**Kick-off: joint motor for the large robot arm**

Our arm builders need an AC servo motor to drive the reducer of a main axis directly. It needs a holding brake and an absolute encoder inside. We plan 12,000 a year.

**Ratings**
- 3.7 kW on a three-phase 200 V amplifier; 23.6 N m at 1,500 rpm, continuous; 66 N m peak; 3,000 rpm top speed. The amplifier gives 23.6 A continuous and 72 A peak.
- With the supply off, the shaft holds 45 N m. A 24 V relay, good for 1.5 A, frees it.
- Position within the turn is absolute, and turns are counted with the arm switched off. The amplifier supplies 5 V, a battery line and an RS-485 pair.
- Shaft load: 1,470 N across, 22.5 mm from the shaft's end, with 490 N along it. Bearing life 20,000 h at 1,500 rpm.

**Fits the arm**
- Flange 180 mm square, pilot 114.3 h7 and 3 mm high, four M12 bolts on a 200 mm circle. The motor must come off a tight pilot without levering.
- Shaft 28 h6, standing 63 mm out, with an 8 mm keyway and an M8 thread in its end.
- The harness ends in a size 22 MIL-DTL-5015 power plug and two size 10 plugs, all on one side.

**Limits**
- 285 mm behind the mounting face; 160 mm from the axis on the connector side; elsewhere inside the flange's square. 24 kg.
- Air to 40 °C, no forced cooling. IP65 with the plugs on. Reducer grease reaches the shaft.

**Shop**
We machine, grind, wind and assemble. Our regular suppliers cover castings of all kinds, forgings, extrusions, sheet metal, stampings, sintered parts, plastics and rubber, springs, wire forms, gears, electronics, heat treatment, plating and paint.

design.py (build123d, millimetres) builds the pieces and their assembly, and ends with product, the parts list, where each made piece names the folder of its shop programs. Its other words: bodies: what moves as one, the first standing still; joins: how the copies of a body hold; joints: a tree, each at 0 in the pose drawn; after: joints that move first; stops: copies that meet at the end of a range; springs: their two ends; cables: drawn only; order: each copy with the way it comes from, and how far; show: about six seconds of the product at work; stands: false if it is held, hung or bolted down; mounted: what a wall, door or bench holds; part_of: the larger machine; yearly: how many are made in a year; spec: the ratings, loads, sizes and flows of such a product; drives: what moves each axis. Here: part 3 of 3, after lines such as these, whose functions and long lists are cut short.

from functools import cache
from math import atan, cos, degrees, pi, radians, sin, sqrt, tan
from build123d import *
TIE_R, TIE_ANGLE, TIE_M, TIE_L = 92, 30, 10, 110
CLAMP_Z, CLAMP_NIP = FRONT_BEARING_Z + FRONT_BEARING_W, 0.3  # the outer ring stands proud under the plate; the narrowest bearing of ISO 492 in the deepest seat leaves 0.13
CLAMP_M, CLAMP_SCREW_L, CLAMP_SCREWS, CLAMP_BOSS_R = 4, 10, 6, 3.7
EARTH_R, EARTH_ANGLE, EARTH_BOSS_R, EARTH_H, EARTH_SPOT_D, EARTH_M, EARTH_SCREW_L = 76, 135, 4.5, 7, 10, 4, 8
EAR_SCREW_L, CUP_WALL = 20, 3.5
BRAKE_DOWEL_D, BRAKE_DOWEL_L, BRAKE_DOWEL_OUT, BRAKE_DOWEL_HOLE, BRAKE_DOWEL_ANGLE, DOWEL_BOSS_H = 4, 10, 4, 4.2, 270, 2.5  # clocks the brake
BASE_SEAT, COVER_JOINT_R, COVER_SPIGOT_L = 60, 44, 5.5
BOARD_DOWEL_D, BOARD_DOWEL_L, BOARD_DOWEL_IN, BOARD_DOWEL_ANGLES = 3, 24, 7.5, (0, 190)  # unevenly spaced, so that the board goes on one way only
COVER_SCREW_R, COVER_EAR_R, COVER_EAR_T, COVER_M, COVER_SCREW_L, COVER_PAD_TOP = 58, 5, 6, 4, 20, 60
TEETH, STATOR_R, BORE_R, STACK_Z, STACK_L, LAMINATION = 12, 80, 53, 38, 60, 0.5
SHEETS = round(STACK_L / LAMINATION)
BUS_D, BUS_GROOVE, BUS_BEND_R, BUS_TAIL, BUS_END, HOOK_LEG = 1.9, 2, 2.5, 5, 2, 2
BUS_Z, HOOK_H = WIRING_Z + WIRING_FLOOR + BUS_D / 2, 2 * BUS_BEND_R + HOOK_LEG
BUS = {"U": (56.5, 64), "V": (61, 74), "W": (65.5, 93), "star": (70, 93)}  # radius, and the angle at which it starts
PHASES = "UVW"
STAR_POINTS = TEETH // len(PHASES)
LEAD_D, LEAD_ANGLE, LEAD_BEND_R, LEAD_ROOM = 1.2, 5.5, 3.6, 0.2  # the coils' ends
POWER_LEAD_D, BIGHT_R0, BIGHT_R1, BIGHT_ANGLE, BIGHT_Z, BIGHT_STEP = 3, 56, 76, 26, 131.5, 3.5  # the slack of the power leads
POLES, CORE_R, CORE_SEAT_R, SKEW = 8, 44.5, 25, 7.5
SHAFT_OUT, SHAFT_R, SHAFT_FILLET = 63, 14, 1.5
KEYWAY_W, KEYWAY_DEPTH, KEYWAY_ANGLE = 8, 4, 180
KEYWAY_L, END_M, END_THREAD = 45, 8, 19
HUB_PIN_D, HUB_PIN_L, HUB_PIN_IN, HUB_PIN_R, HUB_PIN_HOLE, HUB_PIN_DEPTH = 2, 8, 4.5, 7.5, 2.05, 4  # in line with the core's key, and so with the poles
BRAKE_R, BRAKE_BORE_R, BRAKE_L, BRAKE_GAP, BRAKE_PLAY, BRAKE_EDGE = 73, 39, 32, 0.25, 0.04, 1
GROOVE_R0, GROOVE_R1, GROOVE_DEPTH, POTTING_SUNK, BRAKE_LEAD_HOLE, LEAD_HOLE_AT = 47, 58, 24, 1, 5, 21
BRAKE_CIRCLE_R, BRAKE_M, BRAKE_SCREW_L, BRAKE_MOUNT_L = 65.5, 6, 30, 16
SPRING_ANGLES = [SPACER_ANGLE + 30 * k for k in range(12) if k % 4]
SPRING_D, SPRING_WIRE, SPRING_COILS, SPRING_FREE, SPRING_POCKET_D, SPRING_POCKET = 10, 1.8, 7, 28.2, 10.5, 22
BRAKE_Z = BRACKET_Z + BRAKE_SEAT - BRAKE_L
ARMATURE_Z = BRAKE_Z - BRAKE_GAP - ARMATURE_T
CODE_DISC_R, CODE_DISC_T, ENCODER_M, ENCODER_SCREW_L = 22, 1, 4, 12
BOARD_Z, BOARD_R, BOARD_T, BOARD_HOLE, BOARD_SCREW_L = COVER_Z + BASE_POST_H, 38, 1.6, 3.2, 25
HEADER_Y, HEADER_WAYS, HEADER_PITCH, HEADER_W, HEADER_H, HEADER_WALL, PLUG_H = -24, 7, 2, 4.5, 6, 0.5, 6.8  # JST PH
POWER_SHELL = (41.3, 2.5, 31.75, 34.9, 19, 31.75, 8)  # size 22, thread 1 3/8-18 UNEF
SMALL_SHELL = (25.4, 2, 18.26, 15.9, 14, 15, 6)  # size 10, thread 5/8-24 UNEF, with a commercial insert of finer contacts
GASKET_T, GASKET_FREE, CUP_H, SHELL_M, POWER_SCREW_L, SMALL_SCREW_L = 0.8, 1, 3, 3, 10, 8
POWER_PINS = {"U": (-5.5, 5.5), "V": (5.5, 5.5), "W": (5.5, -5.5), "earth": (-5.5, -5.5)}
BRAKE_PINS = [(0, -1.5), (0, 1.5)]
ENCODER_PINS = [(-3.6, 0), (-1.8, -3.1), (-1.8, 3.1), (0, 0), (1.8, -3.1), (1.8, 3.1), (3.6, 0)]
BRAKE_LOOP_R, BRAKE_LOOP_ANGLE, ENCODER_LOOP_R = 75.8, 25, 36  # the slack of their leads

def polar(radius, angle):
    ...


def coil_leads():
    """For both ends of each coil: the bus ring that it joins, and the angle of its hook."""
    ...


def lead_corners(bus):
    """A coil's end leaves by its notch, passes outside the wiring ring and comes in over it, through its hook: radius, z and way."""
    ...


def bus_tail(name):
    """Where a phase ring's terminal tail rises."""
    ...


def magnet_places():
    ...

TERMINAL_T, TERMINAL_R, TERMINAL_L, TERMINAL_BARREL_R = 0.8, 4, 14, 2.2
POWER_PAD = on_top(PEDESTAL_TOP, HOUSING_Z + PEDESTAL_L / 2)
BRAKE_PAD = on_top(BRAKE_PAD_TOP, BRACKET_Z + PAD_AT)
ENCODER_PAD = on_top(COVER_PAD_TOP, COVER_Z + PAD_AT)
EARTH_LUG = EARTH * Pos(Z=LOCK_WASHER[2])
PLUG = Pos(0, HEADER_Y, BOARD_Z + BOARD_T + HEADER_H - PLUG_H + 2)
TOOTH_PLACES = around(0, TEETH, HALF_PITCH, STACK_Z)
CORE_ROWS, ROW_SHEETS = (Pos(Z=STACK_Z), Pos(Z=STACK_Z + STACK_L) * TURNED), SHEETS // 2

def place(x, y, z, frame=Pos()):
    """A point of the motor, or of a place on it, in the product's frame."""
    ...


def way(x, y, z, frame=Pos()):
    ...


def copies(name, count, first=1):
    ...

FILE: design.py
def made(folder, material, finish, **more):
    return {"folder": folder, "material": material, "finish": finish, **more}


def bought(name, material, finish, grams, **more):
    return {"bought": name, "material": material, "finish": finish, "grams": grams, **more}


def put(names, side=None, travel=0, **more):
    return {"put": [names] if isinstance(names, str) else names, **({"from": side, "travel": travel} if side else {}), **more}


FRONT, REAR, ABOVE = [0, -1, 0], [0, 1, 0], [0, 0, 1]
STACKS = [[*copies("Tooth lamination", SHEETS - 1, 1 + k * (SHEETS - 1)), f"Tooth end lamination-{k + 1}"] for k in range(TEETH)]
CORES = [[*copies("Rotor lamination", ROW_SHEETS - 1, 1 + k * (ROW_SHEETS - 1)), f"Rotor end lamination-{k + 1}"] for k in range(len(CORE_ROWS))]
BUS_RINGS = [*copies("Star ring", STAR_POINTS), "Bus ring U-1", "Bus ring V-1", "Bus ring W-1"]
FRONT_BEARING, REAR_BEARING = ([f"{end} bearing {ring} ring-1" for ring in ("outer", "inner")] for end in ("Front", "Rear"))


def stacked(name, sheets, side):
    """The die presses each sheet onto the last, from the end sheet on, and delivers the stack whole."""
    return {"group": name, "steps": [put(sheets[-1]), *[put(sheet, side, 5) for sheet in sheets[-2::-1]]]}


def tooth_steps(k):
    """One tooth's stack is lined, capped and wound on its own."""
    side = way(0, 1, 0, TOOTH_PLACES[k])
    return {"group": f"tooth {k + 1}", "steps": [
        put(f"@stack {k + 1}"), put(f"Slot liner-{2 * k + 1}", side, 20), put(f"Slot liner-{2 * k + 2}", [-v for v in side], 20),
        put(f"End cap-{2 * k + 1}", FRONT, 15), put(f"End cap-{2 * k + 2}", REAR, 15), put(f"Stator coil-{k + 1}", in_place="wound"), put(f"Phase separator-{k + 1}", side, 10)]}


def receptacle_steps(seal, body, *fasteners):
    return [put(seal, ABOVE, 10), put(body, ABOVE, 20), *[put(names, ABOVE, 30) for names in fasteners]]


def tooth_joins(k):
    """The sheets hold by their dimples, and the potting bonds all that lies in it."""
    stack, coil = STACKS[k], f"Stator coil-{k + 1}"
    return [*[[a, b, "press"] for a, b in zip(stack, stack[1:])],
            *[[f"Slot liner-{2 * k + n}", coil, "glue"] for n in (1, 2)], [f"Phase separator-{k + 1}", coil, "glue"], ["Potting-1", coil, "glue"],
            *[[f"End cap-{2 * k + n}", coil, "glue"] for n in (1, 2)],
            *[[f"End cap-{2 * k + n}", sheet, "glue"] for n, sheet in ((1, stack[0]), (2, stack[-1]))],
            *[[f"Retaining ring-{n}", sheet, "glue"] for n, sheet in ((1, stack[0]), (2, stack[-1]))],
            ["Wiring ring-1", f"End cap-{2 * k + 2}", "glue"]]


def cable(d, colour, *points):
    """Through points (x, y, z, direction), all on the housing."""
    return {"d": d, "finish": colour, "through": [["housing", place(*point[:3]), way(*point[3])] for point in points]}


def cup(pad, shell, pin):
    """The end of a receptacle's solder cup, and the way in which its lead leaves."""
    return (*(pad * Pos(*pin, GASKET_T - shell[6] - CUP_H)).position, (0, -1, 0))


def coil_lead(bus, angle):
    return cable(LEAD_D, "copper", *[(*polar(radius, angle), z, (*polar(out, angle), up)) for radius, z, (out, up) in lead_corners(bus)])


def circling(radius, angle, z, sense):
    """A point of a lead that runs round the axis, anticlockwise for sense 1."""
    return (*polar(radius, angle), z, (*polar(sense, 90 + angle), 0))


def turning_back(angle, z, sense, outward):
    """The three points of a bight's end, where a lead changes between the inner and the outer track."""
    middle, radii = (BIGHT_R0 + BIGHT_R1) / 2, (BIGHT_R0, BIGHT_R1)[::outward]
    tip = (Rot(Z=angle) * Pos(middle, sense * (BIGHT_R1 - middle), z)).position
    return [circling(radii[0], angle, z, sense), (*tip, (*polar(outward, angle), 0)), circling(radii[1], angle, z, -sense)]


def phase_lead(k, colour):
    """Lies in a bight behind the potting, so that the receptacle lifts 40 clear of its pedestal for soldering."""
    phase, level = PHASES[k], BIGHT_Z + k * BIGHT_STEP
    end = cup(POWER_PAD, POWER_SHELL, POWER_PINS[phase])[:3]
    return cable(POWER_LEAD_D, colour, (*(bus_tail(phase) + (0, 0, BUS_Z + BUS_TAIL - 1)), (0, 0, 1)), *turning_back(BUS[phase][1] - BIGHT_ANGLE, level, -1, 1),
                 circling(BIGHT_R1, 76, level, 1), (end[0] + 2, 86, (2 * level + end[2]) / 3, (-0.4, 1, (end[2] - level) / 16)), (*end, (0, 1, 0)))


def earth_lead():
    """Has a bight like the phase leads, on the other side."""
    barrel, heading = (EARTH_LUG * Pos(TERMINAL_L, 0, TERMINAL_BARREL_R)).position, Vector(1, 0).rotate(Axis.Z, EARTH_ANGLE + 100)
    end = cup(POWER_PAD, POWER_SHELL, POWER_PINS["earth"])[:3]
    return cable(POWER_LEAD_D, "green rubber", (*barrel, heading), *turning_back(EARTH_ANGLE + 13, barrel.Z - 1, 1, -1)[1:], circling(BIGHT_R0, 112, barrel.Z - 2, -1),
                 (end[0] - 3, 70, end[2] + 1, (0.3, 1, 0)), (*end, (0, 1, 0)))


def brake_lead(pin):
    """Lies in a bight round the brake body, so that its receptacle can be lifted out for soldering."""
    def along(angle, z, sense):
        return circling(BRAKE_LOOP_R, 90 + angle, z, sense)

    start = cup(BRAKE_PAD, SMALL_SHELL, pin)
    out, back = start[2], BRAKE_Z + LEAD_HOLE_AT + pin[1] / 2
    bend = (*polar(BRAKE_LOOP_R, 90 + BRAKE_LOOP_ANGLE + degrees((back - out) / 2 / BRAKE_LOOP_R)), (out + back) / 2, (0, 0, 1))
    return cable(1.3, "yellow rubber", start, along(7, out, 1), along(BRAKE_LOOP_ANGLE, out, 1), bend, along(BRAKE_LOOP_ANGLE, back, -1), along(4, back, -1),
                 (0, BRAKE_R - 2.5, back, (0, -1, 0)), (0, GROOVE_R1 - 0.3, back, (0, -1, 0)))


def encoder_lead(k, colour):
    """Lies in a bight behind the board, long enough to lift the cover and reach the plug."""
    x, top = (k - HEADER_WAYS // 2) * HEADER_PITCH, PLUG.position.Z + PLUG_H
    level, end = top + 7 - x / 2, cup(ENCODER_PAD, SMALL_SHELL, ENCODER_PINS[k])[:3]
    return cable(0.9, colour, (x, HEADER_Y, top, (0, 0, 1)), (x + level - top, HEADER_Y, level, (1, 0, 0)), (ENCODER_LOOP_R, -5, level, (0, 1, 0)), (16, 12, level, (-1, 0, 0)),
                 (end[0], 28, level - 3, (0, 1, -0.6)), (end[0], COVER_JOINT_R + 1, end[2] + 1, (0, 1, -0.35)), (*end, (0, 1, 0)))


product = {
    "name": "AC servo motor, 3.7 kW, with holding brake and absolute encoder",
    "yearly": 12000,
    "part_of": "industrial robot arm",
    "stands": False,
    "mounted": ["Front bracket-1"],
    "pieces": {
        "Front bracket": made("front_bracket", "aluminium A380", "aluminium", inside="black paint"),  # painted black all over, then turned bright on its face
        "Frame": made("frame", "aluminium 6063-T6", "black paint"),
        "Connector housing": made("connector_housing", "aluminium A380", "black paint"),
        "Rear bracket": made("rear_bracket", "aluminium A380", "black paint"),
        "Encoder base": made("encoder_base", "PPS-GF40", "black plastic"),
        "Encoder cover": made("encoder_cover", "aluminium A380", "black paint"),
        "Front sleeve": made("front_sleeve", "steel C45", "steel"),
        "Rear sleeve": made("rear_sleeve", "steel C45", "steel"),
        "Clamp plate": made("clamp_plate", "structural steel S355", "zinc steel"),
        "Tooth lamination": made("tooth_lamination", "electrical steel M400-50A", "steel"),
        "Tooth end lamination": made("tooth_end_lamination", "electrical steel M400-50A", "steel"),
        "Slot liner": made("slot_liner", "aramid paper", "#f0ead6 plastic"),
        "Phase separator": made("phase_separator", "aramid paper", "#f0ead6 plastic"),
        "End cap": made("end_cap", "PPS-GF40", "#b9a27c plastic"),
        "Retaining ring": made("retaining_ring", "PBT-GF30 V0", "white plastic"),
        "Wiring ring": made("wiring_ring", "PPS-GF40", "#b9a27c plastic"),
        "Bus ring U": made("bus_ring_u", "copper", "copper"),
        "Bus ring V": made("bus_ring_v", "copper", "copper"),
        "Bus ring W": made("bus_ring_w", "copper", "copper"),
        "Star ring": made("star_ring", "copper", "copper"),
        "Shaft": made("shaft", "alloy steel 42CrMo4", "steel"),
        "Rotor lamination": made("rotor_lamination", "electrical steel M400-50A", "steel"),
        "Rotor end lamination": made("rotor_end_lamination", "electrical steel M400-50A", "steel"),
        "Balance ring": made("balance_ring", "steel C45", "blackened steel"),
        "Brake body": made("brake_body", "mild steel S235", "zinc steel"),
        "Armature": made("armature", "mild steel S235", "steel"),  # plated first and ground after, like plate and disc: no zinc on a friction face
        "Brake plate": made("brake_plate", "mild steel S235", "steel"),
        "Brake spacer": made("brake_spacer", "stainless steel 303", "stainless steel"),
        "Brake spring": made("brake_spring", "spring steel", "blackened steel"),
        "Brake disc": made("brake_disc", "steel DC01", "steel"),
        "Brake lining": made("brake_lining", "bakelite", "#4a4038 plastic"),  # a phenolic friction compound with a friction of 0.35 or more on steel
        "Brake hub": made("brake_hub", "steel C45", "blackened steel"),
        "Encoder hub": made("encoder_hub", "stainless steel 303", "stainless steel"),
        "Encoder board": made("encoder_board", "FR4", "green plastic"),

        "Stator coil": bought("enamelled copper winding wire 1.0 mm, class 200, 102 turns", "copper", "copper", 140),
        "Potting": bought("mineral-filled epoxy potting resin, class H, 1 W/mK", "epoxy", "#2a2a2c plastic", 500),
        "Brake coil": bought("enamelled copper winding wire 0.5 mm, 690 turns, potted: coil 24 V 29 W", "copper", "copper", 450),
        "Magnet": bought("NdFeB arc magnet N38UH, 34 x 30 x 7", "NdFeB", "nickel", 44),
        "Magnet band": bought("glass-fibre banding tape in epoxy, class H", "glass fibre", "#c9b870 plastic", 65),
        "Front bearing outer ring": bought("deep-groove ball bearing 6209-2RS, 45 x 85 x 19", "bearing steel 100Cr6", "steel", 290),
        "Front bearing inner ring": bought("deep-groove ball bearing 6209-2RS, 45 x 85 x 19", "bearing steel 100Cr6", "steel", 130),
        "Rear bearing outer ring": bought("deep-groove ball bearing 6206-2RS, 30 x 62 x 16", "bearing steel 100Cr6", "steel", 135),
        "Rear bearing inner ring": bought("deep-groove ball bearing 6206-2RS, 30 x 62 x 16", "bearing steel 100Cr6", "steel", 65),
        "Oil seal": bought("rotary shaft seal DIN 3760 AS 45 x 62 x 8, FKM", "rubber FKM", "#5a3028 rubber", 20),
        "Wave washer": bought("wave spring washer 52 x 61 x 0.6 for a 62 bore, 4.3 free, 170 N at 2", "spring steel", "blackened steel", 3.8, flexible=True),
        "Bearing circlip": bought("circlip DIN 471 45 x 1.75", "spring steel", "blackened steel", 7.5, flexible=True),
        "Hub circlip": bought("circlip DIN 471 35 x 1.5", "spring steel", "blackened steel", 4, flexible=True),
        "Stator key": bought("parallel key DIN 6885 A 3 x 3 x 36", "steel C45", "steel", 2.5),
        "Brake key": bought("parallel key DIN 6885 A 10 x 8 x 22", "steel C45", "steel", 12),
        "Brake shim": bought("shim ring DIN 988 6 x 12 x 0.25", "steel", "steel", 0.2),
        "Brake dowel": {"bought": f"ISO2338 {BRAKE_DOWEL_D}x{BRAKE_DOWEL_L}"},
        "Board dowel": {"bought": f"ISO2338 {BOARD_DOWEL_D}x{BOARD_DOWEL_L}", "finish": "stainless steel"},
        "Encoder pin": {"bought": f"ISO2338 {HUB_PIN_D}x{HUB_PIN_L}"},
        "Housing O-ring": {"bought": "ORING 166x1.5", "material": "rubber NBR"},
        "Cover O-ring": {"bought": "ORING 88x1.5", "material": "rubber NBR"},
        "Code disc": bought("glass code disc 44 x 18 x 1, mirrored absolute track", "glass", "clear", 3),
        "Turn magnet": bought("ring magnet 14 x 8 x 3, magnetised across", "NdFeB", "nickel", 2.3),
        "Optical head": bought("reflective optical encoder head 3.3 V with LED and photodiodes, to 115 C", "PPS", "black plastic", 2),
        "Encoder header": bought("JST B7B-PH-K header, 7 ways", "PA6", "white plastic", 0.4),
        "Encoder plug": bought("JST PHR-7 keyed plug, 7 ways", "PA6", "white plastic", 0.4),
        "Power receptacle": bought("MIL-DTL-5015 box receptacle 22-22P, 4 contacts 46 A 500 V", "aluminium", "#55585a paint", 55),
        "Brake receptacle": bought("round box receptacle size 10, 2 contacts 5 A", "zinc", "nickel", 18),
        "Encoder receptacle": bought("round box receptacle size 10, 7 contacts 3 A", "zinc", "nickel", 18),
        "Power gasket": bought("flange gasket for a size 22 receptacle", "rubber CR", "black rubber", 1),
        "Small gasket": bought("flange gasket for a size 10 receptacle", "rubber CR", "black rubber", 0.5),
        "Sealing washer": bought("bonded sealing washer M6, 6.7 x 11 x 1, steel with an NBR lip", "steel", "zinc steel", 0.4),
        "Dust cap": bought("dip-moulded vinyl cap, 35 mm bore", "PVC", "#08080a plastic", 6),
        "Label": bought("self-adhesive polyester label 20 x 38", "PET", "white plastic", 0.1),
        "Earth terminal": bought("crimp ring terminal M4, AWG 12", "copper", "tin", 1.2),
        "Earth washer": bought("serrated lock washer DIN 6798 A 4.3", "spring steel", "zinc steel", 0.1),
        "Spring washer": bought("spring lock washer DIN 7980 3", "spring steel", "nickel", 0.1),
        "Tie bolt": {"bought": f"ISO4762 M{TIE_M}x{TIE_L}", "finish": "blackened steel"},
        "Bracket screw": {"bought": f"ISO4762 M{TIE_M}x{EAR_SCREW_L}", "finish": "blackened steel"},
        "Cover screw": {"bought": f"ISO4762 M{COVER_M}x{COVER_SCREW_L}", "finish": "stainless steel"},
        "Clamp screw": {"bought": f"ISO7380 M{CLAMP_M}x{CLAMP_SCREW_L}"},
        "Brake screw": {"bought": f"ISO4762 M{BRAKE_M}x{BRAKE_SCREW_L}"},
        "Brake mounting screw": {"bought": f"ISO4762 M{BRAKE_M}x{BRAKE_MOUNT_L}", "finish": "blackened steel"},
        "Encoder screw": {"bought": f"ISO4762 M{ENCODER_M}x{ENCODER_SCREW_L}", "finish": "stainless steel"},
        "Board screw": {"bought": f"ISO7045 M{SHELL_M}x{BOARD_SCREW_L}", "finish": "stainless steel"},
        "Earth screw": {"bought": f"ISO7045 M{EARTH_M}x{EARTH_SCREW_L}"},
        "Power receptacle screw": {"bought": f"ISO7045 M{SHELL_M}x{POWER_SCREW_L}", "finish": "nickel"},
        "Small receptacle screw": {"bought": f"ISO7045 M{SHELL_M}x{SMALL_SCREW_L}", "finish": "nickel"},
    },
    "bodies": {
        "housing": ["Front bracket-1"],
        "rotor": ["Shaft-1", FRONT_BEARING[1], REAR_BEARING[1], "Bearing circlip-1", *copies("Balance ring", 2), *CORES[0], *CORES[1], *copies("Magnet", 2 * POLES), "Magnet band-1",
                  "Brake key-1", "Brake hub-1", "Hub circlip-1", "Brake disc-1", *copies("Brake lining", 2),  # the disc also floats along its square
                  "Encoder pin-1", "Encoder hub-1", "Code disc-1", "Turn magnet-1", "Encoder screw-1"],
        "armature": ["Armature-1"],
    },
    # Every screw but the earth screw is set in thread lock, which is not listed
    "joins": [
        ["Front sleeve-1", "Front bracket-1", "press"], ["Rear sleeve-1", "Rear bracket-1", "press"], ["Oil seal-1", "Front bracket-1", "press"],
        [FRONT_BEARING[1], "Shaft-1", "press"], [REAR_BEARING[1], "Shaft-1", "press"],
        [FRONT_BEARING[0], "Front sleeve-1", "glue"],  # retaining compound, against creep
        *[join for k in range(TEETH) for join in tooth_joins(k)],
        [STACKS[0][0], "Frame-1", "press"],
        ["Stator key-1", "Frame-1", "glue"], ["Potting-1", "Frame-1", "glue"], *[[ring, "Wiring ring-1", "glue"] for ring in BUS_RINGS],
        *[[ring, "Shaft-1", "press"] for ring in copies("Balance ring", 2)],
        *[[a, b, "press"] for core in CORES for a, b in zip(core, core[1:])],
        *[[core[0], "Shaft-1", "glue"] for core in CORES],  # shaft and magnets are bonded to every sheet that they touch
        *[[magnet, CORES[k // POLES][ROW_SHEETS // 2], "glue"] for k, magnet in enumerate(copies("Magnet", 2 * POLES))],
        *[["Magnet band-1", magnet, "glue"] for magnet in copies("Magnet", 2 * POLES)],
        ["Brake coil-1", "Brake body-1", "glue"], *[[lining, "Brake disc-1", "glue"] for lining in copies("Brake lining", 2)],
        ["Brake dowel-1", "Brake body-1", "press"], ["Encoder pin-1", "Shaft-1", "press"], *[[name, "Rear bracket-1", "press"] for name in copies("Board dowel", 2)],
        ["Code disc-1", "Encoder hub-1", "glue"], ["Turn magnet-1", "Encoder hub-1", "glue"],
        ["Optical head-1", "Encoder board-1", "solder"], ["Encoder header-1", "Encoder board-1", "solder"],
        ["Encoder plug-1", "Encoder header-1", "press"],  # a friction latch
        ["Dust cap-1", "Power receptacle-1", "press"], ["Label-1", "Frame-1", "glue"],
    ],
    "joints": [
        {"name": "shaft", "type": "hinge", "on": "housing", "moves": "rotor", "at": place(0, 0, CLAMP_Z), "axis": FRONT, "after": {"brake": BRAKE_GAP}},
        {"name": "brake", "type": "slide", "on": "housing", "moves": "armature", "at": place(0, 0, ARMATURE_Z), "axis": REAR, "range": [0, BRAKE_GAP]},
    ],
    "stops": [{"joint": "brake", "at": 0, "between": ["Armature-1", "Brake lining-2"]}, {"joint": "brake", "at": BRAKE_GAP, "between": ["Armature-1", "Brake body-1"]}],
    "springs": [{"copy": f"Brake spring-{k + 1}", "from": ["armature", place(*polar(BRAKE_CIRCLE_R, angle), BRAKE_Z - BRAKE_GAP)],
                 "to": ["housing", place(*polar(BRAKE_CIRCLE_R, angle), BRAKE_Z + SPRING_POCKET)]} for k, angle in enumerate(SPRING_ANGLES)],
    # The winding gives 1.0 N m an ampere at its rated current, and 0.92 at its peak.
    "drives": [{"joint": "shaft", "by": ["Stator coil-1", "Magnet-1"], "rated": 23.6, "peak": 66, "speed": 18000, "brake": True}],
    # Power: 3 x 200 V from the cabinet's amplifier, 23.6 A rated and 72 A peak; receptacle contacts A to C, AWG 12 leads, bus rings U, V, W, four coils each, four star points.
    # Coil ends are resistance-welded in the rings' raised hooks and the leads to their tails, all before potting. Fuses and the winding's overload model are in the amplifier.
    # The heat leaves by potting, frame and flange: at rated load in air of 40 C, by estimate, the frame has 96 C, the winding 145 C and the encoder board 75 C.
    # Earth: contact D, AWG 12 lead, ring terminal between two serrated washers on a bare spot face of the connector housing, with a screw of its own.
    # Frame, housing and brackets are machined after painting, so the M10 screws clamp them bare metal to bare metal; the frame grips the stator.
    # Brake: 24 V 1.2 A from the cabinet's brake relay; two-pole receptacle, AWG 22 leads potted in the brake body, coil. The cabinet's stop button cuts both, and the springs close the brake.
    # Encoder: 5 V 0.15 A from the amplifier and 3.6 V from its battery; 5 V, 0 V, data +, data -, battery +, battery - and shield, through the keyed plug to the board.
    "cables": [
        *[phase_lead(k, f"{colour} rubber") for k, colour in enumerate(("red", "white", "black"))],
        earth_lead(),
        *[coil_lead(*lead) for lead in coil_leads()],
        *[brake_lead(pin) for pin in BRAKE_PINS],
        *[encoder_lead(k, f"{colour} rubber") for k, colour in enumerate(("red", "black", "blue", "white", "orange", "brown", "green"))],
    ],
    "order": [
        *[stacked(f"stack {k + 1}", stack, FRONT) for k, stack in enumerate(STACKS)], stacked("front core", CORES[0], FRONT), stacked("rear core", CORES[1], REAR),
        *[tooth_steps(k) for k in range(TEETH)],
        {"group": "stator", "steps": [
            put("@tooth 1"), *[put(f"@tooth {k + 1}", REAR, 100) for k in range(1, TEETH)],
            put("Retaining ring-1", FRONT, 25), put("Retaining ring-2", REAR, 25), put("Wiring ring-1", REAR, 10), put(BUS_RINGS, REAR, 10),
            put("Stator key-1", way(1, 0, 0, TOOTH_PLACES[0]), 10), put("Frame-1", FRONT, 110), put("Potting-1", in_place="poured"),
            put("Housing O-ring-1", FRONT, 15), put("Housing O-ring-2", REAR, 30)]},
        {"group": "rotor", "steps": [
            put("Shaft-1"), put("Balance ring-1", REAR, 195), put("@front core", REAR, 190), put("@rear core", REAR, 160), put("Balance ring-2", REAR, 130),
            *[put(f"Magnet-{k + 1}", way(1, 0, 0, Rot(Z=KEYWAY_ANGLE) * spot), 15) for k, spot in enumerate(magnet_places())],
            put("Magnet band-1", in_place="wound"),
            put("Brake key-1", way(1, 0, 0, Rot(Z=KEYWAY_ANGLE)), 20), put("Brake hub-1", REAR, 90), put("Hub circlip-1", REAR, 65),
            put(REAR_BEARING, REAR, 45),  # pressed on by its inner ring, with the shaft's output end on the anvil
            put("Encoder pin-1", REAR, 20)]},
        {"group": "friction disc", "steps": [put("Brake disc-1"), put("Brake lining-1", FRONT, 10), put("Brake lining-2", REAR, 10)]},
        {"group": "brake", "steps": [
            put("Brake body-1"), put("Brake dowel-1", REAR, 10), put("Brake coil-1", FRONT, 30),  # wound on a former and potted in its groove
            put(copies("Brake spring", len(SPRING_ANGLES)), FRONT, 30), put("Armature-1", FRONT, 15),
            put(copies("Brake spacer", 3), FRONT, 20), put("@friction disc", FRONT, 20), put(copies("Brake shim", 3), FRONT, 10),
            put("Brake plate-1", FRONT, 15), put(copies("Brake screw", 3), FRONT, 35)]},
        # The brake is bolted into its bracket and wired on the bench; 24 V at its receptacle frees the disc while this end goes over bearing and hub.
        {"group": "rear end", "steps": [
            put("Rear bracket-1"), put("Rear sleeve-1", FRONT, 60), put(copies("Board dowel", 2), REAR, 15), put("Wave washer-1", FRONT, 60), put("@brake", FRONT, 60),
            put(copies("Sealing washer", 4), REAR, 10), put(copies("Brake mounting screw", 4), REAR, 20),
            *receptacle_steps("Small gasket-1", "Brake receptacle-1", copies("Small receptacle screw", 4)), put("Housing O-ring-3", FRONT, 20)]},
        {"group": "code wheel", "steps": [put("Encoder hub-1"), put("Code disc-1", REAR, 10), put("Turn magnet-1", REAR, 10)]},
        {"group": "board", "steps": [put("Encoder board-1"), put("Optical head-1", FRONT, 10), put("Encoder header-1", REAR, 10)]},
        {"group": "cover", "steps": [put("Encoder cover-1"), *receptacle_steps("Small gasket-2", "Encoder receptacle-1", copies("Small receptacle screw", 4, 5))]},
        put("Front bracket-1"), put("Front sleeve-1", REAR, 25), put(FRONT_BEARING, REAR, 25), put("Clamp plate-1", REAR, 10), put(copies("Clamp screw", CLAMP_SCREWS), REAR, 15),
        # A tube presses the rotor in by the rear bearing's inner ring, and another, through the seal's bore, backs the front inner ring: no ball carries the force.
        put("@rotor", REAR, 105), put("Bearing circlip-1", FRONT, 80), put("Oil seal-1", FRONT, 80),
        put("@stator", REAR, 215), put("Connector housing-1", REAR, 125),
        put(copies("Tie bolt", 4), FRONT, 115), *receptacle_steps("Power gasket-1", "Power receptacle-1", copies("Spring washer", 4), copies("Power receptacle screw", 4)),
        *[put(name, REAR, 30) for name in ("Earth washer-1", "Earth terminal-1", "Earth washer-2", "Earth screw-1")],
        put("@rear end", REAR, 90), put(copies("Bracket screw", 4), REAR, 25),
        put("Cover O-ring-1", REAR, 30), put("Encoder base-1", REAR, 30), put("@code wheel", REAR, 25), put("Encoder screw-1", REAR, 15),
        put("@board", REAR, 15), put(copies("Board screw", 3), REAR, 30),  # the last degree between code and poles is measured on test, and stored in the encoder
        put("Encoder plug-1", REAR, 10), put("Cover O-ring-2", REAR, 35), put("@cover", REAR, 35), put(copies("Cover screw", 4), REAR, 45),
        put("Dust cap-1", ABOVE, 30), put("Label-1", ABOVE, 10),
    ],
    "show": [{"move": {"brake": BRAKE_GAP}, "seconds": 0.5}, {"move": {"shaft": 720}, "seconds": 2.5}, {"move": {"shaft": 450}, "seconds": 1},
             {"move": {"shaft": 0}, "seconds": 1.5}, {"move": {"brake": 0}, "seconds": 0.5}],
    "spec": {"grams": 21500, "volts": 200, "watts": 3700, "ip": 65, "mates": [["Front bracket-1", "PCD 200"], ["Shaft-1", "M8"]],
             "loads": [{"joint": "shaft", "newton_metres": 66}, {"on": "Shaft-1", "newtons": 1470, "way": [0, 0, -1], "at": place(0, 0, KEYWAY_L / 2 - SHAFT_OUT)}]},
}
